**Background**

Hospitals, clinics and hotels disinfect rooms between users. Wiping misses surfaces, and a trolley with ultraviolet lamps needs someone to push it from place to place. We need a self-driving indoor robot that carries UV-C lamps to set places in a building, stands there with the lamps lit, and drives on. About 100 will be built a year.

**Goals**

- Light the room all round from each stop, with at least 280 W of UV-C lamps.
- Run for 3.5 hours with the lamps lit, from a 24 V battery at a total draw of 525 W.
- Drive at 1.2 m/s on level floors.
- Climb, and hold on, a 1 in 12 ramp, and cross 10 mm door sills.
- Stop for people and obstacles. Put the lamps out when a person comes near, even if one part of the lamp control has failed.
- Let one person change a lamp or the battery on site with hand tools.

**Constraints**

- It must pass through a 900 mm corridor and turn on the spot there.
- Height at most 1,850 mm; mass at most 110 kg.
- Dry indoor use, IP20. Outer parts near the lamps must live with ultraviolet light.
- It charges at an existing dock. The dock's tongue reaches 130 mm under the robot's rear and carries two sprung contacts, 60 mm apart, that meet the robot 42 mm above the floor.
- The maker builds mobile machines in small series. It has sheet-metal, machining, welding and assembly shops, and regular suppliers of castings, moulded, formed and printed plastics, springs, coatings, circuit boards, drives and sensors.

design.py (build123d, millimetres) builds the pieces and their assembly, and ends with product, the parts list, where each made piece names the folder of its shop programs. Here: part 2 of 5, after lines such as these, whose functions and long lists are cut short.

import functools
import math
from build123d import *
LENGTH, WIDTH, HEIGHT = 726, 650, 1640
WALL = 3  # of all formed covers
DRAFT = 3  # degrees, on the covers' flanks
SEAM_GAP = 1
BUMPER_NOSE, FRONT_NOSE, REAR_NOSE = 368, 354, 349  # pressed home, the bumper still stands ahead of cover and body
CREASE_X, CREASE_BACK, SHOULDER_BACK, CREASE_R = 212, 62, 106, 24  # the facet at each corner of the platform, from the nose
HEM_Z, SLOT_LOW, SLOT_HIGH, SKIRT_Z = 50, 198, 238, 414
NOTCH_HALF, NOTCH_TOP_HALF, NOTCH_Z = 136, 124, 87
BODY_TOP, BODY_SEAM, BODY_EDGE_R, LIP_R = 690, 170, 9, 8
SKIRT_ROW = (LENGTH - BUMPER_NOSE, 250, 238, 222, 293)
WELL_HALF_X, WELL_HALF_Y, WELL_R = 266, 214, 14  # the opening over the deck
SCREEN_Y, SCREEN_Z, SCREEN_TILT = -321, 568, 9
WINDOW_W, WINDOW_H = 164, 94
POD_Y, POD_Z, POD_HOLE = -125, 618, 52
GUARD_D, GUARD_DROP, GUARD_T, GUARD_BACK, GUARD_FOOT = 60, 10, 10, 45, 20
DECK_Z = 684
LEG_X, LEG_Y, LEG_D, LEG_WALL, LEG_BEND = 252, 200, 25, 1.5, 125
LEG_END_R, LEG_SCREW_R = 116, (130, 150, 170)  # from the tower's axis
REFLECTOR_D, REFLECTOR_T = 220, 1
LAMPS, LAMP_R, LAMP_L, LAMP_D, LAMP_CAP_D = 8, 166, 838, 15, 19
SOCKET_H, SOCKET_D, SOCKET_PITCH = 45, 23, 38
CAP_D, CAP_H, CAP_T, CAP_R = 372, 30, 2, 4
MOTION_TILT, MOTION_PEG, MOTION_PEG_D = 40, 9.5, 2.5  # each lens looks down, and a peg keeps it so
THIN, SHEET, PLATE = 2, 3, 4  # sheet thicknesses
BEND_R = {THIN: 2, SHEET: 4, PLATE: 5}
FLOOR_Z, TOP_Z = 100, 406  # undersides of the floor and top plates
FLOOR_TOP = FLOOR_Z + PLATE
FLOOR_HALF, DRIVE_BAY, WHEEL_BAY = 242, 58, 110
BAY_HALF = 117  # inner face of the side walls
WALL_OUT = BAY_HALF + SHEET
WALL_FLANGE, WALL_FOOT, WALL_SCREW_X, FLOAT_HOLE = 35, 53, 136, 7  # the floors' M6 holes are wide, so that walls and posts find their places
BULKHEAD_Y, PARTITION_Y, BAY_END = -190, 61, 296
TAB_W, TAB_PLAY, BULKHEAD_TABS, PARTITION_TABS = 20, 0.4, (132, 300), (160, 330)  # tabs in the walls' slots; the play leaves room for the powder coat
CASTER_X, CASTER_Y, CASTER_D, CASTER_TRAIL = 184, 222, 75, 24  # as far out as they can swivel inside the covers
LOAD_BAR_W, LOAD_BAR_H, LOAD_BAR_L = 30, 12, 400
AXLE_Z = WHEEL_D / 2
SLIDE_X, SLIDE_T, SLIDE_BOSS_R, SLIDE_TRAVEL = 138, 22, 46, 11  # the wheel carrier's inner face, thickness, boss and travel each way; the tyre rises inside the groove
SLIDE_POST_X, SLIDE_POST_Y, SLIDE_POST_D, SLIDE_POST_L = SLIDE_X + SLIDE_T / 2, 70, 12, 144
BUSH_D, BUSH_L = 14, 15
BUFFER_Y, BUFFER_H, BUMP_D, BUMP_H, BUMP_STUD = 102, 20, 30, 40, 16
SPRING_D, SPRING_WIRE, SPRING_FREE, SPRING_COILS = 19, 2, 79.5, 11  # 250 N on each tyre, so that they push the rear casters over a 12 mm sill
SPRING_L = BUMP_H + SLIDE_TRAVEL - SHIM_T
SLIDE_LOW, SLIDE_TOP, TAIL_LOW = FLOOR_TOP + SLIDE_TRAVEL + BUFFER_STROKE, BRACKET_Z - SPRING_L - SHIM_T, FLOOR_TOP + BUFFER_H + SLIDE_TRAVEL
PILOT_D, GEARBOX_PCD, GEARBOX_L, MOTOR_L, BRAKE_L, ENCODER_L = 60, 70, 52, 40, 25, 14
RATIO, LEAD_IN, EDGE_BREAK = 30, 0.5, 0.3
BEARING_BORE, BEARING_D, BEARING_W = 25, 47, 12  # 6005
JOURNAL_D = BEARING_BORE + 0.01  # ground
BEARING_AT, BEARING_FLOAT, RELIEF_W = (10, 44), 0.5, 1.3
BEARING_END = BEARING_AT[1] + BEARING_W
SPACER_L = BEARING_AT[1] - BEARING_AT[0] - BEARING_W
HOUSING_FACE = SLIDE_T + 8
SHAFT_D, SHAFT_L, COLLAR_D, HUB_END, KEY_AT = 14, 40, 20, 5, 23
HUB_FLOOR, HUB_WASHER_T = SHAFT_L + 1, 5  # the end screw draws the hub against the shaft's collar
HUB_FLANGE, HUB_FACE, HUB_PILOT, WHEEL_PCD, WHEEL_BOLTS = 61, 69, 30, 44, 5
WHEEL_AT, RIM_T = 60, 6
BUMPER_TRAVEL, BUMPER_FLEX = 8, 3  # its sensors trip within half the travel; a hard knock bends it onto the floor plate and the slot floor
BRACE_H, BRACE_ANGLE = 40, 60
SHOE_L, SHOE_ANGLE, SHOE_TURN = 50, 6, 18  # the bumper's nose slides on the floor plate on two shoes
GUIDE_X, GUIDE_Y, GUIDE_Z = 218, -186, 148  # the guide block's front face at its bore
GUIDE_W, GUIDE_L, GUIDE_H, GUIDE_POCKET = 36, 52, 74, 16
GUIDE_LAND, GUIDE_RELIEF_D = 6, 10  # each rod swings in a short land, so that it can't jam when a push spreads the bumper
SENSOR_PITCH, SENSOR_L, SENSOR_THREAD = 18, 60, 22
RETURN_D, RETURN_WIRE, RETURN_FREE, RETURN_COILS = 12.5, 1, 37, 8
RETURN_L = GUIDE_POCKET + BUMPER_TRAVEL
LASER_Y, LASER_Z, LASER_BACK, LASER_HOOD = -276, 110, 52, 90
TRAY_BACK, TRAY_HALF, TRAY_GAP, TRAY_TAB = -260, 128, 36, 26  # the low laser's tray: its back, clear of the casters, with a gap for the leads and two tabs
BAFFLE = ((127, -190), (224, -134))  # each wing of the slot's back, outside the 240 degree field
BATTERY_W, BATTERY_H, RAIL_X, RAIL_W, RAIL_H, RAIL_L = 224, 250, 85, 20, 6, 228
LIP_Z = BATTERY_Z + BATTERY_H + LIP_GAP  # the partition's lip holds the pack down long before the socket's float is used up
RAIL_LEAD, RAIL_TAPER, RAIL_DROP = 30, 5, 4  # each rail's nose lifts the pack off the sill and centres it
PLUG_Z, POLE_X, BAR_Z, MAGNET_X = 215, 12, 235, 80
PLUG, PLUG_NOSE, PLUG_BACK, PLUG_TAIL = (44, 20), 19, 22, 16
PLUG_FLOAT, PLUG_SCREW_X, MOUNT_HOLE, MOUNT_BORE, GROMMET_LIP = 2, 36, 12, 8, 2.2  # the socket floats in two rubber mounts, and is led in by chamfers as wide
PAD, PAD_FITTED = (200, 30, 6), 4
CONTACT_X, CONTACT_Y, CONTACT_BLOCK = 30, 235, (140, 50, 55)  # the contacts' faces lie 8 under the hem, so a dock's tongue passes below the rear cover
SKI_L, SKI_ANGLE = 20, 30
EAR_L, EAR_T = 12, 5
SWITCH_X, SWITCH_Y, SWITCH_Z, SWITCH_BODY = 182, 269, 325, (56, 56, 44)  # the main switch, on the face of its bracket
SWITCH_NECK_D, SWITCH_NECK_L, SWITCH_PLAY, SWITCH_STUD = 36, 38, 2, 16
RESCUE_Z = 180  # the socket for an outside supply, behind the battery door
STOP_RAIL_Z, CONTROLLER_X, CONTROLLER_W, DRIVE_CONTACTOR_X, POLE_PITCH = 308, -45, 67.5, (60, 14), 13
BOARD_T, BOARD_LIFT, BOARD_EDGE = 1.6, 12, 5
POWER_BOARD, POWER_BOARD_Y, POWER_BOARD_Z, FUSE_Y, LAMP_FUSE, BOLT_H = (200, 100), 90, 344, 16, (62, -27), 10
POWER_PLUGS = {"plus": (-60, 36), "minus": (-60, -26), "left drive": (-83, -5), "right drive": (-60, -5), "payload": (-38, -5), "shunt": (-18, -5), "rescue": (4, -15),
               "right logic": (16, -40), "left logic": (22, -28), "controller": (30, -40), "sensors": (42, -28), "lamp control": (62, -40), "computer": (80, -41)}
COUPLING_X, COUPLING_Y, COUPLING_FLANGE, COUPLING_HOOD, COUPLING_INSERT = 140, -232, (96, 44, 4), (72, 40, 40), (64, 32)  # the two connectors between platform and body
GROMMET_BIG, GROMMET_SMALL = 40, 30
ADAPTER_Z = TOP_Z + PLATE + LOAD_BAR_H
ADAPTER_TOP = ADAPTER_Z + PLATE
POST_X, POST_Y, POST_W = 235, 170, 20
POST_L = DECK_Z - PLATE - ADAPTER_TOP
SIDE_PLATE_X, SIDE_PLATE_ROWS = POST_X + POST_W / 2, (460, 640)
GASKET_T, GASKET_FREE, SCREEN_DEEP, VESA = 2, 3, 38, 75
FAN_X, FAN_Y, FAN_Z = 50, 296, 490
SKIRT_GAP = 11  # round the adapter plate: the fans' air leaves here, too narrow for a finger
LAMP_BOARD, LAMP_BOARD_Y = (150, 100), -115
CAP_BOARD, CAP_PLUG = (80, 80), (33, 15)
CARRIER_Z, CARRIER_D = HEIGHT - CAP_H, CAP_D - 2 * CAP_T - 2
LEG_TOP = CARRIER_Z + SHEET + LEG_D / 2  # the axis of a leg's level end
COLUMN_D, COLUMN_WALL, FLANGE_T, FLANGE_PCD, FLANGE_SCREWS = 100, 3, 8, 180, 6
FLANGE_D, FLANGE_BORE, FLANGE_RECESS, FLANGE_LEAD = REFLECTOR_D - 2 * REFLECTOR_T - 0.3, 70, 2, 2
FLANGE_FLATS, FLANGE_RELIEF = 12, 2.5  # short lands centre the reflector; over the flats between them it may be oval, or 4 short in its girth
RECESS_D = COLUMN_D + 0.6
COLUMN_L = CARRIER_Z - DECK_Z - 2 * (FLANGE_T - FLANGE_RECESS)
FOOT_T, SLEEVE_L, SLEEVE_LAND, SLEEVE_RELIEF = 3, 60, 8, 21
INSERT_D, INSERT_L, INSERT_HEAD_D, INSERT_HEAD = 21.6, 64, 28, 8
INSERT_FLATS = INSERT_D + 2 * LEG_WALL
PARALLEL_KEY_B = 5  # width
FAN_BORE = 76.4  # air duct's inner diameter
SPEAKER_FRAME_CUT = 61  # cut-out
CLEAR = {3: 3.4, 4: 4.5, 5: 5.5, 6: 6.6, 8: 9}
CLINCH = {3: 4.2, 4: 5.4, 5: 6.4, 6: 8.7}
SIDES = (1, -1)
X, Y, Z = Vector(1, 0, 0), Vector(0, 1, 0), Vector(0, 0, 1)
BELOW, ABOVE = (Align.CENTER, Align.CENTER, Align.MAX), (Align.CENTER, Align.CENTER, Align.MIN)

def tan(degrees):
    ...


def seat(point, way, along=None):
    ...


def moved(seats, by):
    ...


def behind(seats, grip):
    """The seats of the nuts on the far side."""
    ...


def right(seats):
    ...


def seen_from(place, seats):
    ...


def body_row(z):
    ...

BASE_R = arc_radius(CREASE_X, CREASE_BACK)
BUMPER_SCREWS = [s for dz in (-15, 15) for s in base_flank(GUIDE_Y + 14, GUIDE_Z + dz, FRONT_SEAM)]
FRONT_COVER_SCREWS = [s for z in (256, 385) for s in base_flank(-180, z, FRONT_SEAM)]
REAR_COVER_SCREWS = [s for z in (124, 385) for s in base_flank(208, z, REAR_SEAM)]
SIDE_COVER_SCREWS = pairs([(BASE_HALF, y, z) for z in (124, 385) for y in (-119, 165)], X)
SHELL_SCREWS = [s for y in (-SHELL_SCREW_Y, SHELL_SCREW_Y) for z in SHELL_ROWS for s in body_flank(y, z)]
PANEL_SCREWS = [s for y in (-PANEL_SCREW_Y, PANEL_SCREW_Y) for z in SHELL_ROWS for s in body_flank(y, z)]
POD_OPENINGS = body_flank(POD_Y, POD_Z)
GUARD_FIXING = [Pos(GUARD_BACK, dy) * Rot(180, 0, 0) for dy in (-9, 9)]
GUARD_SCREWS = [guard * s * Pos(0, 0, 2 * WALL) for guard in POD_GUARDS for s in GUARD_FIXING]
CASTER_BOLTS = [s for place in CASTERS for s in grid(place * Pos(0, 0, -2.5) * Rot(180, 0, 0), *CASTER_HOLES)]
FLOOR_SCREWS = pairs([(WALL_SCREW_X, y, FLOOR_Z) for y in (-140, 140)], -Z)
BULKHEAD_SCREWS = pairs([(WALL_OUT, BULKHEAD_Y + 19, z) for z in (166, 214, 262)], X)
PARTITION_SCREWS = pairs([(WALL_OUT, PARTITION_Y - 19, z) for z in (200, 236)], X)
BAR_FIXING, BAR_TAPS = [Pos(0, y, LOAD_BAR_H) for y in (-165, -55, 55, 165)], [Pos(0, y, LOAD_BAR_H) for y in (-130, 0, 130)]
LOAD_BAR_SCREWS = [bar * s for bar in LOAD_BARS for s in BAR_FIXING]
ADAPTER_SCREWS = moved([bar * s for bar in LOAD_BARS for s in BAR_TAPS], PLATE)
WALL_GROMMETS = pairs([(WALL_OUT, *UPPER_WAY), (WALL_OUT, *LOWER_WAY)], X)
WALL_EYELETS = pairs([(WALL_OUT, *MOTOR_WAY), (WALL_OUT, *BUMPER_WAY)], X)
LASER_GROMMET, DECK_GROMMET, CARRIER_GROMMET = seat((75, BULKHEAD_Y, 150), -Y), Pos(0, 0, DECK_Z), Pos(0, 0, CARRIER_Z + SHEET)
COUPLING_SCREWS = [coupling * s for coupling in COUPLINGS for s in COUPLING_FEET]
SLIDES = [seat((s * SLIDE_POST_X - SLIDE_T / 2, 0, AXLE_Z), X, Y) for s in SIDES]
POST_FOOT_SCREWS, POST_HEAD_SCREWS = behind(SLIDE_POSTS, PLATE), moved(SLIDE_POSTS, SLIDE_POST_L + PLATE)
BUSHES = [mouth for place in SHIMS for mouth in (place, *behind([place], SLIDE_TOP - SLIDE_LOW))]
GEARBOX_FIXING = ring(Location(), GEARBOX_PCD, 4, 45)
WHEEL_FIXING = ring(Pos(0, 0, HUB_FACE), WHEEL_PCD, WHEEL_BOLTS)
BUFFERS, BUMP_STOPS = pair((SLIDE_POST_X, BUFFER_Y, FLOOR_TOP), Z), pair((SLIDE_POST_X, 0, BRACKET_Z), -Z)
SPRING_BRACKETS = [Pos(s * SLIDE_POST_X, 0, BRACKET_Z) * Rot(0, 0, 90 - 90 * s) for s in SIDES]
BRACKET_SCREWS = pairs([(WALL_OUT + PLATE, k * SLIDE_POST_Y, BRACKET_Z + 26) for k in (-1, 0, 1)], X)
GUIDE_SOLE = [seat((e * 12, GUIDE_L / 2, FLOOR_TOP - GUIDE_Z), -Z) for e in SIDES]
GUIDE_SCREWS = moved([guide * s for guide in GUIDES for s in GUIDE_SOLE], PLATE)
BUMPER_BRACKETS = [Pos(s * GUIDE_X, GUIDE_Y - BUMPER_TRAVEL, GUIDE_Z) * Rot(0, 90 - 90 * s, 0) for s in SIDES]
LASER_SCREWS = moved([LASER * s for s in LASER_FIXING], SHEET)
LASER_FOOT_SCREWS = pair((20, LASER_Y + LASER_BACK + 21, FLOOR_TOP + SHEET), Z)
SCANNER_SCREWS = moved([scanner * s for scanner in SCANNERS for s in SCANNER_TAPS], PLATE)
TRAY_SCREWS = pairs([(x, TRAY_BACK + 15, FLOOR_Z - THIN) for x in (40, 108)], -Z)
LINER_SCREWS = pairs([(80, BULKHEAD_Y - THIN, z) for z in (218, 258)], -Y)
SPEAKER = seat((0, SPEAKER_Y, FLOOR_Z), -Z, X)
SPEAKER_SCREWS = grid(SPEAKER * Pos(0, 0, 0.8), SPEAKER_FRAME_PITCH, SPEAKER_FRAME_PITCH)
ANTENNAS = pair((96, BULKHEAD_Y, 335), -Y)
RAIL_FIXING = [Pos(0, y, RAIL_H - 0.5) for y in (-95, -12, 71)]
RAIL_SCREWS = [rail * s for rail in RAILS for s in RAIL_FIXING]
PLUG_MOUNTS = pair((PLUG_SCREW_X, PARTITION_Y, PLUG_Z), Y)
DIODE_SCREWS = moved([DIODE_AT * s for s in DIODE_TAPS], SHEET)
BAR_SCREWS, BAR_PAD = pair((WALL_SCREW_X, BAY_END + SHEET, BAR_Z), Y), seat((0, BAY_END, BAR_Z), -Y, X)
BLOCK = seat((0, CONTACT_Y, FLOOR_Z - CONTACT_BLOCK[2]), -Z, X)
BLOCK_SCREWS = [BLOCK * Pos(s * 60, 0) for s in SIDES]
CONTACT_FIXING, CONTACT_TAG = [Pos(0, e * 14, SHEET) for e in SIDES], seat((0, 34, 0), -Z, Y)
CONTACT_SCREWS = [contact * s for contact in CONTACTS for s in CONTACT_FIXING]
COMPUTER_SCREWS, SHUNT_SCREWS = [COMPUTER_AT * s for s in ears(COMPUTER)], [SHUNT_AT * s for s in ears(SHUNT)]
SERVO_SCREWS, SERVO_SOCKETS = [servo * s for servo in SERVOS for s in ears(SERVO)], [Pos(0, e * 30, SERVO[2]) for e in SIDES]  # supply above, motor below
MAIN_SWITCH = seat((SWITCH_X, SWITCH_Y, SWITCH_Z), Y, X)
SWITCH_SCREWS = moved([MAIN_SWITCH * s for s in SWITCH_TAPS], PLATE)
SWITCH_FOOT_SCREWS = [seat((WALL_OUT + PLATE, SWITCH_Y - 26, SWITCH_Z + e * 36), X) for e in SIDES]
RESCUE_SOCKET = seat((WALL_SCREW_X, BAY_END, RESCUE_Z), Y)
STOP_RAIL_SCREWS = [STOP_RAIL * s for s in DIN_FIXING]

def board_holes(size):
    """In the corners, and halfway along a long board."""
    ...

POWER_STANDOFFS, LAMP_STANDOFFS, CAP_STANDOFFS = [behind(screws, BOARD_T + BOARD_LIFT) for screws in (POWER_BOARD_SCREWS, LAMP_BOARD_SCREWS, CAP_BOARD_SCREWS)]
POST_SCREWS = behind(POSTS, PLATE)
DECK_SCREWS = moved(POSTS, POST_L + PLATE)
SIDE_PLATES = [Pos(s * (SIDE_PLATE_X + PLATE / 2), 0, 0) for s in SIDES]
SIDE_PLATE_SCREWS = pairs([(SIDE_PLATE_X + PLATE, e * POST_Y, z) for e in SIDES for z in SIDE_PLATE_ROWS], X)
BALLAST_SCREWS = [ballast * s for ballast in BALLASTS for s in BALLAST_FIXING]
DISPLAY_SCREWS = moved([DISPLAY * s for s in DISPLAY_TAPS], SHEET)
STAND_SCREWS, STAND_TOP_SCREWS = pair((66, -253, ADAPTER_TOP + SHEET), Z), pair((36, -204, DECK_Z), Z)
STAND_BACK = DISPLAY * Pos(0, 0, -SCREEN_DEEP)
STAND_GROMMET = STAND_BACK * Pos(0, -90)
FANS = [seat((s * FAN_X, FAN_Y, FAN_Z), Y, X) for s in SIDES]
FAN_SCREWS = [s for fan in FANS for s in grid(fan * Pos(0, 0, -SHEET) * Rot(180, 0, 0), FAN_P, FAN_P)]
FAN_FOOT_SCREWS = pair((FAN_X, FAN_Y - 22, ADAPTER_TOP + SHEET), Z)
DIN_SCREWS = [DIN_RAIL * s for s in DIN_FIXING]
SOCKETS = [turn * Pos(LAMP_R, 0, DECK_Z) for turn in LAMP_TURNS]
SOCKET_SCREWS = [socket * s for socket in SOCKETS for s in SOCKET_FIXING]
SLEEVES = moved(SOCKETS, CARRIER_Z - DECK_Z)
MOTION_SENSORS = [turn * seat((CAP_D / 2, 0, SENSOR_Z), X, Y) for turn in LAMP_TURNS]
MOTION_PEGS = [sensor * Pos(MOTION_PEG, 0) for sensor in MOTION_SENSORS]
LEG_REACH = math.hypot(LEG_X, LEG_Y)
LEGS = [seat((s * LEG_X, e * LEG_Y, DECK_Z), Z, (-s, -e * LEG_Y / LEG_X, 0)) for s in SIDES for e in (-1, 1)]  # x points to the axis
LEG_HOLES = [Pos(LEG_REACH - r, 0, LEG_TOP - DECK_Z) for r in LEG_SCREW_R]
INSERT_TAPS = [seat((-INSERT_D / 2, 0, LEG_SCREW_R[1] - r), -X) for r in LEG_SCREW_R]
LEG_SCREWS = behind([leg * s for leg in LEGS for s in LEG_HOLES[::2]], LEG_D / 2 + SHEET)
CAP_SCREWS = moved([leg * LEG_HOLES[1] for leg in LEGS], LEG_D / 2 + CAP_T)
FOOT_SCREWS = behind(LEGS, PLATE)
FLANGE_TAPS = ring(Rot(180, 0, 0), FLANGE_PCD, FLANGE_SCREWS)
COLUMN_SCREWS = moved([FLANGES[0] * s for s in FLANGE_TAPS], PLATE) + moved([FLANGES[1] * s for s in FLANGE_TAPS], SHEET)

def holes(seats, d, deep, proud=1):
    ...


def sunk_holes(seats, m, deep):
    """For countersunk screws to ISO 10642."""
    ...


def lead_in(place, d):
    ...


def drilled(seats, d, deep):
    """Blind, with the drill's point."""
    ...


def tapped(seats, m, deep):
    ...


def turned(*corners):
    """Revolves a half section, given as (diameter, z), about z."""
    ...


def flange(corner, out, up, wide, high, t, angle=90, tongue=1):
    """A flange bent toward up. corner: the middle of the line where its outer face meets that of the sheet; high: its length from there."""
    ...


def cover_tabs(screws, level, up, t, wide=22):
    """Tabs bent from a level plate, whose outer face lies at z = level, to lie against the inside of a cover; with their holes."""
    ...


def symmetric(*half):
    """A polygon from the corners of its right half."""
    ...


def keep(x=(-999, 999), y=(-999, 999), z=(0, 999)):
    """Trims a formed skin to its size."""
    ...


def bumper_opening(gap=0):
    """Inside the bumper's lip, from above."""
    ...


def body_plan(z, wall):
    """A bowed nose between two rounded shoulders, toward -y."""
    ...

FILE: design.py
def make_right_panel():
    """Flat sheet, its top edge bent over toward the deck."""
    rim = BODY_TOP - 0.8
    corner = (body_row(rim)[4], rim)
    with BuildPart() as panel:
        with BuildSketch(Plane.XZ):
            with BuildLine():
                FilletPolyline((SKIRT_ROW[4], SKIRT_Z), corner, (WELL_HALF_X, rim + (corner[0] - WELL_HALF_X) * tan(DRAFT)), radius=BODY_EDGE_R)
                offset(amount=WALL, side=Side.LEFT)
            make_face()
        extrude(amount=BODY_SEAM - SEAM_GAP, both=True)
        holes(POD_OPENINGS[:1], POD_HOLE, WALL + 1)
        holes(right(PANEL_SCREWS), CLEAR[4], WALL + 1)
        holes(right(GUARD_SCREWS), CLEAR[3], 2 * WALL + 1)
    return panel.part


def make_left_panel():
    return mirror(make_right_panel(), Plane.YZ)


def make_panel_doubler():
    """Bonded inside a side panel; it spreads a knock on the pod's guard."""
    with BuildPart() as doubler:
        with BuildSketch():
            with Locations((34, 0)):
                RectangleRounded(140, 80, 8)
            with Locations((0, GUARD_DROP)):
                Circle(POD_HOLE / 2, mode=Mode.SUBTRACT)
        extrude(amount=WALL)
        holes(GUARD_FIXING, CLEAR[3], WALL + 1)
    return doubler.part


def make_pod_guard():
    """A shield over the end of a side laser, on a foot that stands in the laser's blind sector."""
    high = round(WIDTH / 2 - body_row(POD_Z - GUARD_DROP)[4])
    with BuildPart() as guard:
        with BuildSketch(Plane.XY.offset(high - GUARD_T)) as shield:
            Circle(GUARD_D / 2)
            RectangleRounded(GUARD_BACK + GUARD_FOOT / 2, 32, 6, align=(Align.MIN, Align.CENTER))
            fillet([v for v in shield.vertices() if abs(v.Y) > 15 and v.X < GUARD_D / 2], 10)
        extrude(amount=GUARD_T)
        chamfer(guard.faces().sort_by(Axis.Z)[-1].edges(), 4)
        with BuildSketch():
            with Locations((GUARD_BACK, 0)):
                RectangleRounded(GUARD_FOOT, 32, 6)
        extrude(amount=high - GUARD_T)
        holes(GUARD_FIXING, 2.4, 12)
    return guard.part


# ================================================================ tower
def make_guard_leg():
    top = LEG_TOP - DECK_Z
    with BuildPart() as leg:
        with BuildLine(Plane.XZ):
            FilletPolyline((0, FOOT_T), (0, top), (LEG_REACH - LEG_END_R, top), radius=LEG_BEND)
        with BuildSketch(Plane.XY.offset(FOOT_T)):
            Circle(LEG_D / 2)
            Circle(LEG_D / 2 - LEG_WALL, mode=Mode.SUBTRACT)
        sweep()
        holes(moved(LEG_HOLES, LEG_D / 2), CLEAR[5], LEG_D + 1)
    return leg.part


def make_leg_foot():
    bore = LEG_D - 2 * LEG_WALL - 0.4
    with BuildPart() as foot:
        turned((8, 0), (LEG_D, 0), (LEG_D, FOOT_T), (bore, FOOT_T), (bore, 19), (bore - 2, 20), (8, 20))
    return foot.part


def insert_blank():
    neck = LEG_SCREW_R[1] - LEG_END_R
    tip, end, relief = neck - INSERT_L, neck + INSERT_HEAD, INSERT_D - 0.6
    with BuildPart() as bar:
        turned((0, tip), (INSERT_D - 2, tip), (INSERT_D, tip + 1), (INSERT_D, neck - RELIEF_W), (relief, neck - RELIEF_W), (relief, neck),
               (INSERT_HEAD_D, neck), (INSERT_HEAD_D, end - 0.5), (INSERT_HEAD_D - 1, end), (0, end))
    return bar.part


def make_leg_insert():
    """A nut bar that fills the leg's upper end, so that the screws cannot crush the tube. Its head stops on the tube, and a flat lies on the lamp carrier and lines up the holes."""
    with BuildPart() as bar:
        add(insert_blank())
        Box(INSERT_FLATS, 2 * INSERT_HEAD_D, 2 * INSERT_L, mode=Mode.INTERSECT)
        holes(INSERT_TAPS, 5, INSERT_D + 1)
    return bar.part


def make_reflector():
    with BuildPart() as reflector:
        with BuildSketch():
            Circle(REFLECTOR_D / 2)
            Circle(REFLECTOR_D / 2 - REFLECTOR_T, mode=Mode.SUBTRACT)
        extrude(amount=CARRIER_Z - DECK_Z - 1.5)
    return reflector.part


def make_column():
    with BuildPart() as column:
        with BuildSketch():
            Circle(COLUMN_D / 2)
            Circle(COLUMN_D / 2 - COLUMN_WALL, mode=Mode.SUBTRACT)
        extrude(amount=COLUMN_L)
    return column.part


def flange_outline():
    """The notch clears the reflector's seam, and a straight bar through both notches lines up the flanges for welding."""
    with BuildSketch() as outline:
        RegularPolygon(FLANGE_D / 2 - FLANGE_RELIEF, FLANGE_FLATS, major_radius=False, rotation=180 / FLANGE_FLATS)
        Circle(FLANGE_D / 2, mode=Mode.INTERSECT)
        Circle(FLANGE_BORE / 2, mode=Mode.SUBTRACT)
        with Locations((0, FLANGE_D / 2 - FLANGE_RELIEF)):
            Circle(5, mode=Mode.SUBTRACT)
    return outline.sketch


def make_column_flange():
    """The recess centres the column, and the chamfers lead the reflector on."""
    with BuildPart() as plate:
        turned((0, 0), (FLANGE_D - 2 * FLANGE_LEAD, 0), (FLANGE_D, FLANGE_LEAD), (FLANGE_D, FLANGE_T - FLANGE_LEAD), (FLANGE_D - 2 * FLANGE_LEAD, FLANGE_T), (0, FLANGE_T))
        extrude(flange_outline(), FLANGE_T, dir=Z, mode=Mode.INTERSECT)
        holes([Pos(0, 0, FLANGE_T)], RECESS_D, FLANGE_RECESS)
        holes(FLANGE_TAPS, 6, FLANGE_T + 1)
    return plate.part


def make_deck():
    with BuildPart() as deck:
        with BuildSketch(Plane.XY.offset(DECK_Z - PLATE)):
            RectangleRounded(2 * (LEG_X + 20), 2 * (LEG_Y + 20), 20)
        extrude(amount=PLATE)
        cover_tabs([s for s in SHELL_SCREWS + PANEL_SCREWS if s.position.Z > SCREEN_Z], DECK_Z, -Z, PLATE)
        holes(SOCKETS, SOCKET_D + 0.5, PLATE + 1)
        holes(SOCKET_SCREWS, CLEAR[4], PLATE + 1)
        holes(FOOT_SCREWS, CLEAR[8], PLATE + 1)
        holes(COLUMN_SCREWS[:FLANGE_SCREWS], CLEAR[6], PLATE + 1)
        holes([DECK_GROMMET], GROMMET_BIG, PLATE + 1)
        sunk_holes(DECK_SCREWS, 5, PLATE + 1)
        sunk_holes(STAND_TOP_SCREWS, 4, PLATE + 1)
    return deck.part


def make_lamp_carrier():
    with BuildPart() as carrier:
        with BuildSketch(Plane.XY.offset(CARRIER_Z)):
            Circle(CARRIER_D / 2)
            Circle(GROMMET_SMALL / 2, mode=Mode.SUBTRACT)
        extrude(amount=SHEET)
        holes(moved(SLEEVES, SHEET), BEARING_BORE + 0.3, SHEET + 1)
        holes(COLUMN_SCREWS[FLANGE_SCREWS:], CLEAR[6], SHEET + 1)
        holes(LEG_SCREWS, CLEAR[5], SHEET + 1)
    return carrier.part


def leg_notch():
    """Where a leg passes the cap's rim, along +x."""
    with BuildSketch() as notch:
        with Locations((CAP_D / 2 - 3, 0)):
            RectangleRounded(34, LEG_D + 2, 7.5)
    return notch.sketch


LEG_TURNS = [math.degrees(math.atan2(leg.position.Y, leg.position.X)) for leg in LEGS]


def make_cap():
    with BuildPart() as cap:
        Cylinder(CAP_D / 2, CAP_H, align=ABOVE)
        fillet(cap.edges().group_by(Axis.Z)[-1], CAP_R + CAP_T)
        offset(amount=-CAP_T, openings=cap.faces().sort_by(Axis.Z)[0])
        for turn in LEG_TURNS:
            extrude(Rot(0, 0, turn) * leg_notch(), CAP_H - CAP_T, mode=Mode.SUBTRACT)
        holes(seen_from(Pos(0, 0, CARRIER_Z), MOTION_SENSORS), 12.2, 2 * CAP_T)
        holes(seen_from(Pos(0, 0, CARRIER_Z), CAP_SCREWS), CLEAR[5], CAP_T + 1)
        holes(seen_from(Pos(0, 0, CARRIER_Z), MOTION_PEGS), MOTION_PEG_D + 0.1, 2 * CAP_T)
        holes(seen_from(Pos(0, 0, CARRIER_Z), CAP_STANDOFFS), CLINCH[3], CAP_T + 1)
    return cap.part


def make_lamp_sleeve():
    """Steadies a lamp's upper cap on a short land; a 25 mm circlip to DIN 471 hangs it in the carrier.

    A lamp is changed with the cap on: lifted 17 out of its holder, swung 25 aside at its foot (the land allows 60), and lowered 35 out of the sleeve.
    """
    bore, neck, groove, land = LAMP_CAP_D + 0.5, BEARING_BORE, SHEET + 0.1, SLEEVE_LAND - SLEEVE_L
    with BuildPart() as sleeve:
        turned((bore, 1 - SLEEVE_L), (bore + 2, -SLEEVE_L), (23, -SLEEVE_L), (24, 0.5 - SLEEVE_L), (24, -5), (28, -3), (28, 0), (neck, 0), (neck, groove), (23.9, groove), (23.9, groove + 1.3),
               (neck, groove + 1.3), (neck, 6), (neck - 1, 6.5), (SLEEVE_RELIEF, 6.5), (SLEEVE_RELIEF, land + (SLEEVE_RELIEF - bore) / 2 / tan(59)), (bore, land))
    return sleeve.part


# ================================================================ chassis; all pieces from here to the bought parts lie under the covers
def ahead(seats):
    return [place for place in seats if place.position.Y < 0]


def astern(seats):
    return [place for place in seats if place.position.Y > 0]


def low(seats):
    return [place for place in seats if place.position.Z < STOP_RAIL_Z]


def high(seats):
    return [place for place in seats if place.position.Z > STOP_RAIL_Z]


def floor_edge(e):
    """The corners toward the drives: room for the gearmotors, and for the wheels."""
    return [(SLIDE_X + 31, e * DRIVE_BAY), (SLIDE_X + 31, e * WHEEL_BAY), (FLOOR_HALF, e * WHEEL_BAY)]


def make_front_floor():
    with BuildPart() as floor:
        with BuildSketch(Plane.XY.offset(FLOOR_Z)) as plan:
            symmetric(*floor_edge(-1), *[(x, back - BUMPER_NOSE) for x, back in ((FLOOR_HALF, 120), (200, 69), (120, 33), (40, 16))])
            fillet(plan.vertices().filter_by(lambda v: abs(v.X) < FLOOR_HALF), 3)
        extrude(amount=PLATE, dir=Z)
        cover_tabs(ahead(low(SIDE_COVER_SCREWS)), FLOOR_Z, Z, PLATE, wide=16)
        holes(ahead(CASTER_BOLTS), CLEAR[8], 8)
        holes(ahead(FLOOR_SCREWS + POST_FOOT_SCREWS), FLOAT_HOLE, PLATE + 1)
        holes(GUIDE_SCREWS, CLEAR[5], PLATE + 1)
        holes(LASER_FOOT_SCREWS, CLINCH[5], 8)
        holes(SCANNER_SCREWS[:2], CLEAR[3], PLATE + 1)
        holes(TRAY_SCREWS, 4, THIN + PLATE + 1)
        holes(SPEAKER_SCREWS, 3, 8)
        holes([SPEAKER], SPEAKER_FRAME_CUT, PLATE + 1)
    return floor.part


def make_rear_floor():
    with BuildPart() as floor:
        with BuildSketch(Plane.XY.offset(FLOOR_Z)) as plan:
            symmetric(*floor_edge(1), (FLOOR_HALF, 240), (200, 284), (160, BAY_END + 4))
            fillet(plan.vertices().filter_by(lambda v: abs(v.X) < FLOOR_HALF), 3)
        extrude(amount=PLATE, dir=Z)
        cover_tabs(astern(low(SIDE_COVER_SCREWS + REAR_COVER_SCREWS)), FLOOR_Z, Z, PLATE)
        holes(astern(CASTER_BOLTS), CLEAR[8], 8)
        holes(astern(FLOOR_SCREWS + POST_FOOT_SCREWS), FLOAT_HOLE, PLATE + 1)
        holes(BUFFERS, CLINCH[6], PLATE + 1)
        holes(RAIL_SCREWS, 4, RAIL_H + PLATE + 1)
        holes(BLOCK_SCREWS, 6, CONTACT_BLOCK[2] + PLATE + 1)
    return floor.part


def side_wall():
    """What the two walls share, drawn on the right."""
    bottom, top, rear, nose = FLOOR_TOP + 9, TOP_Z - 9, BAY_END - 9, -CASTER_Y - 44
    front, arch, foot = BULKHEAD_Y - 6, 52, 126
    with BuildPart() as wall:
        with BuildSketch(Plane.YZ.offset(BAY_HALF)):
            Polygon((nose, bottom), (rear, bottom), (rear, top), (front, top), (front, SLOT_LOW - 10), (nose, bottom + 24), align=None)
            with Locations((0, bottom)):
                Circle(arch, mode=Mode.SUBTRACT)  # the gearmotor passes here
            with Locations(*[(BULKHEAD_Y + SHEET / 2, z) for z in BULKHEAD_TABS], *[(PARTITION_Y - SHEET / 2, z) for z in PARTITION_TABS]):
                Rectangle(SHEET + TAB_PLAY, TAB_W + TAB_PLAY, mode=Mode.SUBTRACT)
        extrude(amount=SHEET)
        for y0, y1 in ((nose + 2, -foot), (foot, rear - 12)):
            flange((BAY_HALF, (y0 + y1) / 2, FLOOR_TOP), -Z, X, y1 - y0, WALL_FOOT, SHEET, tongue=4)
        flange((BAY_HALF, 40, TOP_Z), Z, X, 450, WALL_FLANGE, SHEET, tongue=4)
        flange((BAY_HALF, BAY_END, (RESCUE_Z + BAR_Z) / 2), Y, X, BAR_Z - RESCUE_Z + 50, WALL_FLANGE - 4, SHEET, tongue=4)
        holes(right(CASTER_BOLTS), CLEAR[8], 11)
        holes(right(FLOOR_SCREWS), CLINCH[6], 8)
        holes(right(LOAD_BAR_SCREWS), CLINCH[6], 21)
        holes(right(BAR_SCREWS + BRACKET_SCREWS), CLINCH[5], 8)
        holes(right(SERVO_SCREWS), CLINCH[4], EAR_T + SHEET + 1)
        holes(right(BULKHEAD_SCREWS + PARTITION_SCREWS), CLEAR[5], SHEET + 1)
        holes(right(WALL_EYELETS), GROMMET_SMALL, SHEET + 1)
        holes(right(WALL_GROMMETS), GROMMET_BIG, SHEET + 1)
    return wall.part


def make_right_wall():
    """It carries the power board, the shunt regulator, the main switch and the rescue socket."""
    with BuildPart() as wall:
        add(side_wall())
        holes(POWER_STANDOFFS, CLINCH[3], SHEET + 1)
        holes(SHUNT_SCREWS, CLINCH[4], EAR_T + SHEET + 1)
        holes(SWITCH_FOOT_SCREWS, CLINCH[5], PLATE + SHEET + 1)
        holes([RESCUE_SOCKET], 12.2, SHEET + 1)
    return wall.part


def make_left_wall():
    """It carries the computer."""
    shared = mirror(side_wall(), Plane.YZ)
    with BuildPart() as wall:
        add(shared)
        holes(COMPUTER_SCREWS, CLINCH[4], EAR_T + SHEET + 1)
    return wall.part


def wall_tabs(rows):
    """They end just short of the walls' outer faces."""
    with BuildSketch() as tabs:
        with Locations(*[(0, z) for z in rows]):
            RectangleRounded(2 * WALL_OUT - 1, TAB_W, 1)
    return tabs.sketch


def make_bulkhead():
    flange_low, flange_top, top = 152, 276, 346
    with BuildPart() as bulkhead:
        with BuildSketch(Plane.XZ.offset(-BULKHEAD_Y)) as web:
            with Locations((0, (FLOOR_TOP + 1 + top) / 2)):
                RectangleRounded(2 * BAY_HALF - 18, top - FLOOR_TOP - 1, 3)
            add(wall_tabs(BULKHEAD_TABS))
        extrude(web.sketch, -SHEET)
        for s in SIDES:
            flange((s * BAY_HALF, BULKHEAD_Y, (flange_low + flange_top) / 2), s * X, Y, flange_top - flange_low, 29, SHEET, tongue=4)
        holes(BULKHEAD_SCREWS, CLINCH[5], 7)
        holes(LINER_SCREWS + STOP_RAIL_SCREWS, CLINCH[4], 6)
        holes(ANTENNAS, CLEAR[6], SHEET + 1)
        holes([LASER_GROMMET], GROMMET_SMALL, SHEET + 1)
    return bulkhead.part


def make_partition():
    """The end of the battery's bay; the pack's front slides in under its lip."""
    flange_low, flange_top, top = 182, 252, LIP_Z - 6
    with BuildPart() as partition:
        with BuildSketch(Plane.XZ.offset(-PARTITION_Y)) as web:
            with Locations((0, (FLOOR_TOP + 1 + top) / 2)):
                RectangleRounded(2 * BAY_HALF - 18, top - FLOOR_TOP - 1, 3)
            add(wall_tabs(PARTITION_TABS))
            with Locations((0, PLUG_Z)):
                RectangleRounded(PLUG[0] + 2 * PLUG_FLOAT, PLUG[1] + 2 * PLUG_FLOAT, 2, mode=Mode.SUBTRACT)
        extrude(web.sketch, SHEET)
        for s in SIDES:
            flange((s * BAY_HALF, PARTITION_Y, (flange_low + flange_top) / 2), s * X, -Y, flange_top - flange_low, 29, SHEET, tongue=4)
        flange((0, PARTITION_Y - SHEET, LIP_Z + SHEET), Z, Y, 204, 34, SHEET, tongue=4)
        holes(PARTITION_SCREWS, CLINCH[5], 7)
        holes(PLUG_MOUNTS, MOUNT_HOLE, SHEET + 1)
        sunk_holes(DIODE_SCREWS, 3, SHEET + 1)
    return partition.part


def coupling_openings(size, play, z):
    with BuildSketch(Plane.XY.offset(z)) as openings:
        with Locations(*[(s * COUPLING_X, COUPLING_Y) for s in SIDES]):
            RectangleRounded(size[0] + 2 * play, size[1] + 2 * play, 3 + play)
    return openings.sketch


def make_top_plate():
    with BuildPart() as plate:
        with BuildSketch(Plane.XY.offset(TOP_Z)) as plan:
            symmetric((90, -331), (200, -291), (FLOOR_HALF - 2, -241), (FLOOR_HALF - 2, 236), (200, 286), (90, 326))
            fillet(plan.vertices(), 12)
        extrude(amount=PLATE, dir=Z)
        cover_tabs(high(FRONT_COVER_SCREWS + SIDE_COVER_SCREWS + REAR_COVER_SCREWS), TOP_Z + PLATE, -Z, PLATE)
        holes(LOAD_BAR_SCREWS, CLEAR[6], LOAD_BAR_H + PLATE + 1)
        holes(ADAPTER_SCREWS, CLEAR[6], LOAD_BAR_H + 2 * PLATE + 1)  # room for their tips
        extrude(coupling_openings(COUPLING_INSERT, 0.5, TOP_Z), PLATE, mode=Mode.SUBTRACT)
        holes(COUPLING_SCREWS, 4, 2 * PLATE + 1)
    return plate.part


def make_load_bar():
    with BuildPart() as bar:
        Box(LOAD_BAR_W, LOAD_BAR_L, LOAD_BAR_H, align=ABOVE)
        sunk_holes(BAR_FIXING, 6, LOAD_BAR_H + 1)
        holes(BAR_TAPS, 6, LOAD_BAR_H + 1)
    return bar.part

def slot_plate(nose, inset):
    """The plan of the laser slot, from inset inside a cover's face back to the baffle."""
    with BuildSketch() as plan:
        with BuildLine():
            ThreePointArc((-204, CREASE_BACK - nose + inset), (0, inset - nose), (204, CREASE_BACK - nose + inset))
            half = [(204, CREASE_BACK - nose + inset), (FLOOR_HALF + 2, SHOULDER_BACK - nose + inset), (FLOOR_HALF + 2, BAFFLE[1][1] - 5), (BAFFLE[1][0], BAFFLE[1][1] - 7), (BAFFLE[0][0], BULKHEAD_Y - 7)]
            Polyline(*half, *[(-x, y) for x, y in reversed(half)])
        make_face()
        with Locations((0, LASER_Y)):
            Circle(LASER_HOOD / 2 + 2, mode=Mode.SUBTRACT)
    return plan.sketch


def make_slot_floor():
    """The black floor and back of the laser slot; the bumper's lip slides up to its edge."""
    level = SLOT_LOW - 4
    wing = Vector(*BAFFLE[1]) - Vector(*BAFFLE[0])
    with BuildPart() as liner:
        extrude(Pos(0, 0, level) * slot_plate(BUMPER_NOSE, WALL), THIN, dir=Z)
        extrude(Pos(0, BUMPER_TRAVEL, level) * bumper_opening(BUMPER_FLEX), THIN, dir=Z, mode=Mode.INTERSECT)
        flange((0, BULKHEAD_Y, level), Y, Z, 208, SLOT_HIGH - level, THIN, tongue=6)
        for s in SIDES:
            middle = Vector(*BAFFLE[0]) + wing / 2
            flange((s * middle.X, middle.Y, level), Vector(-s * wing.Y, wing.X, 0).normalized(), Z, wing.length - 4, SLOT_HIGH - level, THIN, tongue=6)
        holes(LINER_SCREWS[:2], CLEAR[4], THIN + 1)
    return liner.part


def make_slot_ceiling():
    level = SLOT_HIGH + 1
    with BuildPart() as liner:
        extrude(Pos(0, 0, level) * slot_plate(FRONT_NOSE, WALL + 2), THIN, dir=Z)
        flange((0, BULKHEAD_Y, level), Y, Z, 200, 28, THIN, tongue=6)
        cover_tabs(low(FRONT_COVER_SCREWS), level, Z, THIN)
        holes(LINER_SCREWS[2:], CLEAR[4], THIN + 1)
    return liner.part


def make_low_laser_tray():
    """The black floor and back of the bumper's notch. It lies level with the hem, and keeps sills and loose leads off the low laser's head."""
    wide, bend = TRAY_HALF - TRAY_GAP / 2, BEND_R[THIN] + THIN
    with BuildPart() as tray:
        with BuildSketch(Plane.XY.offset(HEM_Z)) as plan:
            symmetric((NOTCH_HALF + 8, -BUMPER_NOSE), (NOTCH_HALF + 8, TRAY_BACK - 24), (TRAY_HALF + 2, TRAY_BACK - bend - THIN))
            with Locations((0, BASE_R - BUMPER_NOSE)):
                Circle(BASE_R - WALL - BUMPER_TRAVEL - BUMPER_FLEX, mode=Mode.INTERSECT)
            fillet(plan.vertices().filter_by(lambda v: abs(v.X) > NOTCH_HALF), 6)
        extrude(amount=THIN, dir=Z)
        for s in SIDES:
            x = s * (TRAY_HALF - wide / 2)
            flange((x, TRAY_BACK, HEM_Z), Y, Z, wide, FLOOR_Z - HEM_Z - bend, THIN, tongue=4)
            flange((x, TRAY_BACK - THIN, FLOOR_Z), Z, Y, wide, TRAY_TAB + THIN, THIN)
        holes(TRAY_SCREWS, CLEAR[4], THIN + 1)
    return tray.part


def make_laser_bracket():
    face = LASER_Y + LASER_BACK
    with BuildPart() as bracket:
        with BuildSketch(Plane.XZ.offset(-face)):
            with Locations((0, LASER_Z + 39)):
                RectangleRounded(96, 72, 3)
        extrude(amount=-SHEET)
        flange((0, face, FLOOR_TOP), -Z, Y, 88, 31, SHEET, tongue=4)
        holes(LASER_SCREWS, CLEAR[5], SHEET + 1)
        holes(LASER_FOOT_SCREWS, CLEAR[5], SHEET + 1)
    return bracket.part


def make_switch_bracket():
    """It holds the main switch on the chassis, so that the rear cover comes off over the knob."""
    heel, high = WALL_OUT + BEND_R[PLATE] + PLATE, 92
    with BuildPart() as bracket:
        with BuildSketch(Plane.XZ.offset(-SWITCH_Y)) as face:
            with Locations((heel, SWITCH_Z)):
                Rectangle(SWITCH_X + 32 - heel, high, align=(Align.MIN, Align.CENTER))
            fillet(face.vertices().group_by(Axis.X)[-1], 6)
        extrude(amount=PLATE)
        flange((WALL_OUT, SWITCH_Y, SWITCH_Z), -X, -Y, high, 38, PLATE)
        holes([MAIN_SWITCH], SWITCH_NECK_D + 0.5, PLATE + 1)
        holes(SWITCH_SCREWS, CLEAR[4], PLATE + 1)
        holes(SWITCH_FOOT_SCREWS, CLEAR[5], PLATE + 1)
    return bracket.part


def make_battery_rail():
    end, start = RAIL_L / 2, RAIL_L / 2 - RAIL_LEAD
    with BuildPart() as rail:
        with BuildSketch():
            symmetric((RAIL_W / 2, -end), (RAIL_W / 2, start), (RAIL_W / 2 - RAIL_TAPER, end))
        extrude(amount=RAIL_H, dir=Z)
        split(bisect_by=Plane((0, start, RAIL_H), X, (0, RAIL_DROP, RAIL_LEAD)), keep=Keep.BOTTOM)
        sunk_holes(RAIL_FIXING, 4, RAIL_H)
    return rail.part


def make_battery_bar():
    with BuildPart() as bar:
        with BuildSketch(Plane.XZ.offset(-BAY_END)):
            with Locations((0, BAR_Z)):
                RectangleRounded(2 * WALL_SCREW_X + 20, 40, 4)
        extrude(amount=-SHEET)
        holes(BAR_SCREWS, CLEAR[5], SHEET + 1)
    return bar.part


def make_battery_pad():
    """Closed-cell foam, drawn free; squeezed by a third, it keeps the pack against the partition."""
    with BuildPart() as pad:
        with BuildSketch():
            RectangleRounded(*PAD[:2], 3)
        extrude(amount=PAD[2])
    return pad.part


def make_contact_block():
    with BuildPart() as block:
        Box(*CONTACT_BLOCK, align=BELOW)
        sunk_holes(seen_from(BLOCK, BLOCK_SCREWS), 6, CONTACT_BLOCK[2] + 1)
        tapped(seen_from(BLOCK, moved(CONTACT_SCREWS, -SHEET)), 4, 11)
    return block.part


def make_charge_contact():
    """Its rear end is bent up, and rides onto the dock's sprung contact as the robot backs in."""
    wide, heel = 40, CONTACT_BLOCK[1] / 2 + 5
    with BuildPart() as contact:
        with BuildSketch() as plan:
            with Locations((0, 9)):
                Rectangle(wide, 68)
            fillet(plan.vertices().group_by(Axis.Y)[-1], 4)
        extrude(amount=SHEET)
        flange((0, -heel, SHEET), -Y, -Z, wide, SKI_L, SHEET, SKI_ANGLE, tongue=5)
        sunk_holes(CONTACT_FIXING + behind([CONTACT_TAG], SHEET), 4, SHEET + 1)
    return contact.part


def board(size):
    with BuildPart() as laminate:
        with BuildSketch():
            RectangleRounded(*size, 3)
        extrude(amount=BOARD_T)
        holes(board_holes(size), 3.2, BOARD_T + 1)
    return laminate.part


def make_power_board():
    """With holes for the pegs of the five fuse holders and of the payload's Mega-Fit socket."""
    with BuildPart() as laminate:
        add(board(POWER_BOARD))
        holes([Pos(POWER_PLUGS[branch][0], FUSE_Y, BOARD_T) for branch in ("left drive", "right drive", "payload", "shunt")] + [Pos(*LAMP_FUSE, BOARD_T)], 2.4, BOARD_T + 1)
        holes([Pos(*POWER_PLUGS["payload"], BOARD_T) * Pos(s * 6.17, -3) for s in SIDES], 3, BOARD_T + 1)
    return laminate.part


def make_lamp_board():
    return board(LAMP_BOARD)


def make_cap_board():
    return board(CAP_BOARD)


# ================================================================ drive and suspension
def slide_outline():
    """Seen along the axle: x toward the rear, y up. Its tail lands on the buffer."""
    side, tail = SLIDE_POST_Y + SLIDE_T / 2, BUFFER_Y + 12
    low, under, top = [z - AXLE_Z for z in (SLIDE_LOW, TAIL_LOW, SLIDE_TOP)]
    with BuildSketch() as outline:
        Circle(SLIDE_BOSS_R)
        Polygon((-side, low), (side, low), (side, under), (tail, under), (tail, under + 12), (side, top), (-side, top), align=None)
        fillet(outline.vertices().filter_by(lambda v: abs(v.X) < SLIDE_BOSS_R or math.isclose(v.X, side) and math.isclose(v.Y, under)), 10)
        fillet(outline.vertices().group_by(Axis.X)[-1], 2)
    return outline.sketch


SLIDE_BORES = seen_from(SLIDES[0], right(BUSHES))


def make_wheel_carrier():
    with BuildPart() as carrier:
        extrude(slide_outline(), SLIDE_T)
        holes([Pos(0, 0, SLIDE_T)], PILOT_D, SLIDE_T + 1)
        chamfer([e for e in carrier.edges().filter_by(GeomType.CIRCLE) if e.is_closed], LEAD_IN)
        holes(moved(GEARBOX_FIXING, SLIDE_T), CLEAR[6], SLIDE_T + 1)
        holes(SLIDE_BORES[::2], BUSH_D, SLIDE_TOP - SLIDE_LOW + 1)
        for mouth in SLIDE_BORES:
            lead_in(mouth, BUSH_D)
    return carrier.part


def make_bearing_housing():
    """Two 6005 bearings float between its lip and a 47 mm circlip to DIN 472; its spigot shares the carrier's bore with the gearbox."""
    spigot, end, lip, groove = PILOT_D - 0.03, BEARING_END + 3, BEARING_END + BEARING_FLOAT, BEARING_AT[0] - BEARING_FLOAT
    with BuildPart() as housing:
        turned((BEARING_D + 1, 4), (spigot - 1, 4), (spigot, 4.5), (spigot, SLIDE_T), (84, SLIDE_T), (84, HOUSING_FACE), (58, HOUSING_FACE), (58, end - 1), (56, end), (41, end), (41, lip),
               (BEARING_D, lip), (BEARING_D, groove), (49.5, groove), (49.5, groove - 1.85), (BEARING_D, groove - 1.85), (BEARING_D, 4.5))
        holes(moved(GEARBOX_FIXING, HOUSING_FACE), CLEAR[6], HOUSING_FACE - SLIDE_T + 1)
    return housing.part


KEYWAY_TO = SHAFT_D / 2 + 2.3


def make_wheel_hub():
    """Runs in the bearings on a k5 seat, with a groove for a 25 mm circlip to DIN 471; the gearbox's keyed shaft turns it and holds it along the axle."""
    journal, relief, groove, end = JOURNAL_D, BEARING_BORE - 0.5, BEARING_AT[0], HUB_FACE + RIM_T - 1
    with BuildPart() as hub:
        turned((SHAFT_D + 1, HUB_END), (journal - 1, HUB_END), (journal, HUB_END + 0.5), (journal, groove - 1.3), (23.9, groove - 1.3), (23.9, groove), (journal, groove),
               (journal, BEARING_END - RELIEF_W), (relief, BEARING_END - RELIEF_W), (relief, BEARING_END), (31, BEARING_END),
               (31, HUB_FLANGE), (57, HUB_FLANGE), (57, HUB_FACE), (HUB_PILOT - 0.05, HUB_FACE), (HUB_PILOT - 0.05, end - 0.5), (HUB_PILOT - 1.05, end), (20, end), (20, HUB_FLOOR),
               (SHAFT_D, HUB_FLOOR), (SHAFT_D, HUB_END + 0.5))
        with Locations((0, 0, HUB_FLOOR)):
            Box(KEYWAY_TO, PARALLEL_KEY_B, HUB_FLOOR, align=(Align.MIN, Align.CENTER, Align.MAX), mode=Mode.SUBTRACT)
        holes(WHEEL_FIXING, 6, HUB_FACE - HUB_FLANGE + 1)
    return hub.part


def sleeve(bore, d, long):
    with BuildPart() as tube:
        turned((bore, 0), (d, 0), (d, long), (bore, long))
    return tube.part


def make_inner_spacer():
    return sleeve(BEARING_BORE + 0.2, 31, SPACER_L)


def make_outer_spacer():
    return sleeve(41, BEARING_D - 0.2, SPACER_L)


def make_hub_washer():
    return sleeve(CLEAR[6], 19, HUB_WASHER_T)


def make_suspension_spring():
    return sleeve(SPRING_D - 2 * SPRING_WIRE, SPRING_D, SPRING_L)


def make_spring_bracket():
    """Holds the posts' upper ends, and seats the springs and the bump stop."""
    heel, wide = WALL_OUT - SLIDE_POST_X, 2 * SLIDE_POST_Y + 28
    flat = heel + BEND_R[PLATE] + PLATE
    with BuildPart() as bracket:
        with BuildSketch() as plan:
            with Locations((flat, 0)):
                Rectangle(BUMP_D / 2 + 1 - flat, wide, align=(Align.MIN, Align.CENTER))
            fillet(plan.vertices().group_by(Axis.X)[-1], 6)
        extrude(amount=PLATE)
        flange((heel, 0, 0), -X, Z, wide, 38, PLATE)
        holes([Pos(0, 0, PLATE)], CLEAR[8], PLATE + 1)
        holes(seen_from(SPRING_BRACKETS[0], right(POST_HEAD_SCREWS)), FLOAT_HOLE, PLATE + 1)
        holes(seen_from(SPRING_BRACKETS[0], right(BRACKET_SCREWS)), CLEAR[6], PLATE + 1)
    return bracket.part


# ================================================================ bumper guides
GUIDE_BORE, GUIDE_MOUTH, GUIDE_BORE_D = seat((0, 0, 0), -Y), seat((0, GUIDE_L, 0), Y), 8.2
GUIDE_SENSOR_HOLES = [seat((0, GUIDE_L, e * SENSOR_PITCH), Y) for e in SIDES]


def make_guide_block():
    with BuildPart() as block:
        with Locations((0, 0, FLOOR_TOP - GUIDE_Z)):
            Box(GUIDE_W, GUIDE_L, GUIDE_H, align=(Align.CENTER, Align.MIN, Align.MIN))
        holes([GUIDE_BORE], GUIDE_BORE_D, GUIDE_L + 1)
        drilled([GUIDE_BORE], GUIDE_RELIEF_D, GUIDE_L - GUIDE_LAND)
        holes([GUIDE_BORE], RETURN_D + 1.5, GUIDE_POCKET)
        lead_in(GUIDE_MOUTH, GUIDE_BORE_D)
        holes(GUIDE_SENSOR_HOLES, 8, GUIDE_L + 1)  # M8 x 1
        drilled(GUIDE_SENSOR_HOLES, 10, GUIDE_L - SENSOR_THREAD)
        tapped(GUIDE_SOLE, 5, 14)
    return block.part


def make_bumper_bracket():
    screws = seen_from(BUMPER_BRACKETS[0], moved(right(BUMPER_SCREWS), -WALL))
    corner = screws[0].position.X - (screws[0].position.Y + SHEET) * tan(DRAFT)
    with BuildPart() as bracket:
        with BuildSketch(Plane.XZ):
            with Locations((-GUIDE_W / 2, 0)):
                RectangleRounded(corner + GUIDE_W / 2 - 8, 56, 2, align=(Align.MIN, Align.CENTER))
        extrude(amount=SHEET)
        flange((corner, -SHEET, 0), X, Y, 50, 36, SHEET, 90 - DRAFT, tongue=4)
        holes([seat((0, 0, 0), Y)], 6.2, SHEET + 1)  # close, for the rod's shoulder
        holes(screws, CLINCH[4], SHEET + 1)
    return bracket.part


def make_bumper_brace():
    """Bonded inside the bumper, so that a touch in the middle moves it instead of bending it."""
    with BuildPart() as brace:
        with BuildSketch(Plane.XZ.rotated((0, 0, 90 - BRACE_ANGLE / 2))):
            with Locations((BASE_R - WALL - SHEET / 2 - 0.05, 0)):
                Rectangle(SHEET, BRACE_H)
        revolve(axis=Axis.Z, revolution_arc=BRACE_ANGLE)
    return brace.part


def make_bumper_shoe():
    """Bonded to the brace, which bears on its toe. It slides on the floor plate, and passes the nose's weight, or a foot's, to it."""
    skin, sole = BASE_R - WALL - 0.05, FLOOR_TOP - GUIDE_Z
    brace, toe, heel = skin - SHEET - 0.05, -BRACE_H / 2, skin - SHOE_L
    with BuildPart() as shoe:
        with BuildSketch(Plane.XZ.rotated((0, 0, 90 - SHOE_ANGLE / 2))):
            Polygon((heel + 2, sole), (skin, sole), (skin, toe), (brace, toe), (brace, BRACE_H / 2), (brace - 8, BRACE_H / 2), (heel, sole + 10), (heel, sole + 2), align=None)
        revolve(axis=Axis.Z, revolution_arc=SHOE_ANGLE)
    return shoe.part


def make_return_spring():
    return sleeve(RETURN_D - 2 * RETURN_WIRE, RETURN_D, RETURN_L)


# ================================================================ the body's frame
def make_adapter_plate():
    half = round(body_row(ADAPTER_Z)[4]) - WALL - SKIRT_GAP
    with BuildPart() as plate:
        for turn in (0, 180):
            extrude(Rot(0, 0, turn) * body_plan(ADAPTER_Z, WALL + SKIRT_GAP), PLATE, dir=Z)
        with Locations((0, 0, ADAPTER_Z)):
            Box(2 * half, 2 * BODY_SEAM, PLATE, align=ABOVE)
        keep(x=(-half, half))
        cover_tabs([s for s in SHELL_SCREWS + PANEL_SCREWS if s.position.Z < SCREEN_Z], ADAPTER_Z, Z, PLATE)
        holes(ADAPTER_SCREWS, CLEAR[6], PLATE + 1)
        holes(POST_SCREWS, CLEAR[5], PLATE + 1)
        holes(STAND_SCREWS + FAN_FOOT_SCREWS + DIN_SCREWS, 4, 8)
        holes(LAMP_STANDOFFS, CLINCH[3], PLATE + 1)
        extrude(coupling_openings(COUPLING_FLANGE, 4, ADAPTER_Z), PLATE, mode=Mode.SUBTRACT)
    return plate.part


def make_fan_bracket():
    with BuildPart() as bracket:
        with BuildSketch(Plane.XZ.offset(-FAN_Y)):
            with Locations((0, ADAPTER_TOP + 9)):
                RectangleRounded(2 * FAN_X + 96, FAN_Z + 46 - ADAPTER_TOP - 9, 3, align=(Align.CENTER, Align.MIN))
        extrude(amount=SHEET)
        flange((0, FAN_Y, ADAPTER_TOP), -Z, -Y, 2 * FAN_X + 80, 32, SHEET, tongue=4)
        holes(FANS, FAN_BORE, SHEET + 1)
        holes(FAN_SCREWS, CLEAR[5], SHEET + 1)
        holes(FAN_FOOT_SCREWS, CLEAR[4], SHEET + 1)
    return bracket.part


POST_ENDS = [Rot(180, 0, 0), Pos(0, 0, POST_L)]
POST_CROSS = [seat((POST_W / 2, 0, z - ADAPTER_TOP), X) for z in SIDE_PLATE_ROWS]


def make_post():
    with BuildPart() as post:
        Box(POST_W, POST_W, POST_L, align=ABOVE)
        tapped(POST_ENDS, 5, 14)
        holes(POST_CROSS, 5, POST_W + 1)
    return post.part


def make_side_plate():
    """Braces two posts, cools two ballasts and carries a side laser."""
    own = functools.partial(seen_from, SIDE_PLATES[0])
    with BuildPart() as plate:
        with BuildSketch(Plane.YZ):
            with Locations((0, sum(SIDE_PLATE_ROWS) / 2)):
                RectangleRounded(2 * POST_Y + POST_W, SIDE_PLATE_ROWS[1] - SIDE_PLATE_ROWS[0] + 26, 4)
            with Locations((0, POD_Z - 8)):
                RectangleRounded(140, 50, 12, mode=Mode.SUBTRACT)
        extrude(amount=PLATE / 2, both=True)
        holes(own(right(SIDE_PLATE_SCREWS)), CLEAR[5], PLATE + 1)
        holes(own(right(BALLAST_SCREWS)), 4, 7)
        holes(own(SCANNER_SCREWS[2:4]) + seen_from(SIDE_PLATES[1], SCANNER_SCREWS[4:]), CLEAR[3], PLATE + 1)
    return plate.part


def make_screen_stand():
    """Screwed to the adapter plate below and to the deck above."""
    heel = STAND_BACK.position.Y - (STAND_BACK.position.Z - ADAPTER_TOP) * tan(SCREEN_TILT)
    head = heel + POST_L * tan(SCREEN_TILT)
    with BuildPart() as stand:
        with BuildSketch(Plane.XY.offset(ADAPTER_TOP)):
            with Locations((0, heel + 11)):
                RectangleRounded(152, STAND_SCREWS[0].position.Y + 10 - heel - 11, 3, align=(Align.CENTER, Align.MIN))
        extrude(amount=SHEET)
        flange((0, heel, ADAPTER_TOP), -Y, Z, 104, POST_L - 20, SHEET, 90 + SCREEN_TILT, tongue=5)
        flange((0, head, DECK_Z - PLATE), -Y, -Z, 104, 40, SHEET, 90 - SCREEN_TILT, tongue=round(STAND_TOP_SCREWS[0].position.Y - head) + 6)
        holes(DISPLAY_SCREWS + STAND_SCREWS, CLEAR[4], SHEET + 1)
        holes(STAND_TOP_SCREWS, CLINCH[4], PLATE + SHEET + 1)
        holes([STAND_BACK], 44, SHEET + 1)  # the screen's socket
        holes([STAND_GROMMET], GROMMET_SMALL, SHEET + 1)
    return stand.part


def make_screen_gasket():
    """Soft open-cell foam, drawn free; the shell squeezes it by a third."""
    with BuildPart() as gasket:
        with BuildSketch():
            RectangleRounded(WINDOW_W + 14, WINDOW_H + 14, 6)
            RectangleRounded(WINDOW_W + 1, WINDOW_H + 1, 3, mode=Mode.SUBTRACT)
        extrude(amount=GASKET_FREE)
    return gasket.part


# ================================================================ bought: standard parts
def hexagon(across_flats, z0, z1, mode=Mode.ADD):
    with BuildSketch(Plane.XY.offset(z0)) as section:
        RegularPolygon(across_flats / 2, 6, major_radius=False)
    extrude(section.sketch, z1 - z0, mode=mode)


def shank(m, long):
    return [(0, -long), (m - 1, -long), (m, 0.5 - long)]


@functools.cache
def cap_screw(m, long):
    head, key = {3: (5.5, 2.5), 4: (7, 3), 5: (8.5, 4), 6: (10, 5), 8: (13, 6)}[m]
    with BuildPart() as screw:
        turned(*shank(m, long), (m, 0), (head, 0), (head, 0.9 * m), (head - 0.2 * m, m), (0, m))
        hexagon(key, 0.45 * m, m, Mode.SUBTRACT)
    return screw.part


@functools.cache
def button_screw(m, long):
    head, key = {3: (5.7, 2), 4: (7.6, 2.5), 5: (9.5, 3), 6: (10.5, 4), 8: (14, 5)}[m]
    top = 0.55 * m
    with BuildPart() as screw:
        turned(*shank(m, long), (m, 0), (head, 0), (head, 0.15 * top), (0.9 * head, 0.4 * top), (0.7 * head, 0.75 * top), (1.2 * key, top), (0, top))
        hexagon(key, 0.35 * top, top, Mode.SUBTRACT)
    return screw.part


@functools.cache
def sunk_screw(m, long):
    with BuildPart() as screw:
        turned(*shank(m, long), (m, -0.62 * m), (2.24 * m, 0), (0, 0))
        hexagon({3: 2, 4: 2.5, 5: 3, 6: 4}[m], -0.4 * m, 0, Mode.SUBTRACT)
    return screw.part


def make_tapping_screw():
    with BuildPart() as screw:
        turned((0, -16), (0.6, -16), (2.9, -13.7), (2.9, 0), (5.5, 0), (5.5, 1.4), (3.6, 2.4), (0, 2.4))
        with Locations((0, 0, 2.4)):
            Box(3, 0.7, 2.6, mode=Mode.SUBTRACT)
            Box(0.7, 3, 2.6, mode=Mode.SUBTRACT)
    return screw.part


def make_fan_screw():
    with BuildPart() as screw:
        turned((0, -10), (3.6, -10), (5, -8.5), (5, 0), (8.5, 0), (8.5, 1.4), (6, 2.6), (0, 2.6))
        with Locations((0, 0, 2.6)):
            Box(4.6, 1, 3.6, mode=Mode.SUBTRACT)
            Box(1, 4.6, 3.6, mode=Mode.SUBTRACT)
    return screw.part


def make_guide_rod():
    """A shoulder screw to ISO 7379."""
    long = GUIDE_L + BUMPER_TRAVEL
    with BuildPart() as screw:
        turned(*shank(6, long + 11), (6, -long), (7.98, -long), (7.98, 0), (13, 0), (13, 5.5), (0, 5.5))
        hexagon(4, 2, 5.5, Mode.SUBTRACT)
    return screw.part


@functools.cache
def nut(m, across_flats, high, collar=0, flange_d=0):
    with BuildPart() as body:
        hexagon(across_flats, 0, high)
        if collar:
            Cylinder(0.45 * across_flats, collar, align=ABOVE)
        if flange_d:
            Cylinder(flange_d / 2, 1.5, align=ABOVE)
        holes([Pos(0, 0, max(high, collar))], m, max(high, collar) + 1)
    return body.part


@functools.cache
def clinch_nut(m):
    d, high = {4: (7.9, 2), 5: (8.7, 2), 6: (11, 4)}[m]
    with BuildPart() as body:
        turned((m, -0.9), (CLINCH[m], -0.9), (CLINCH[m], 0), (d, 0), (d, high), (m, high))
    return body.part


def make_bush():
    """With its butt joint closed"""
    with BuildPart() as bush:
        turned((SLIDE_POST_D, 0), (SLIDE_POST_D, -BUSH_L), (BUSH_D - 0.4, -BUSH_L), (BUSH_D, 0.6 - BUSH_L), (BUSH_D, -0.6), (BUSH_D - 0.4, 0))
    return bush.part
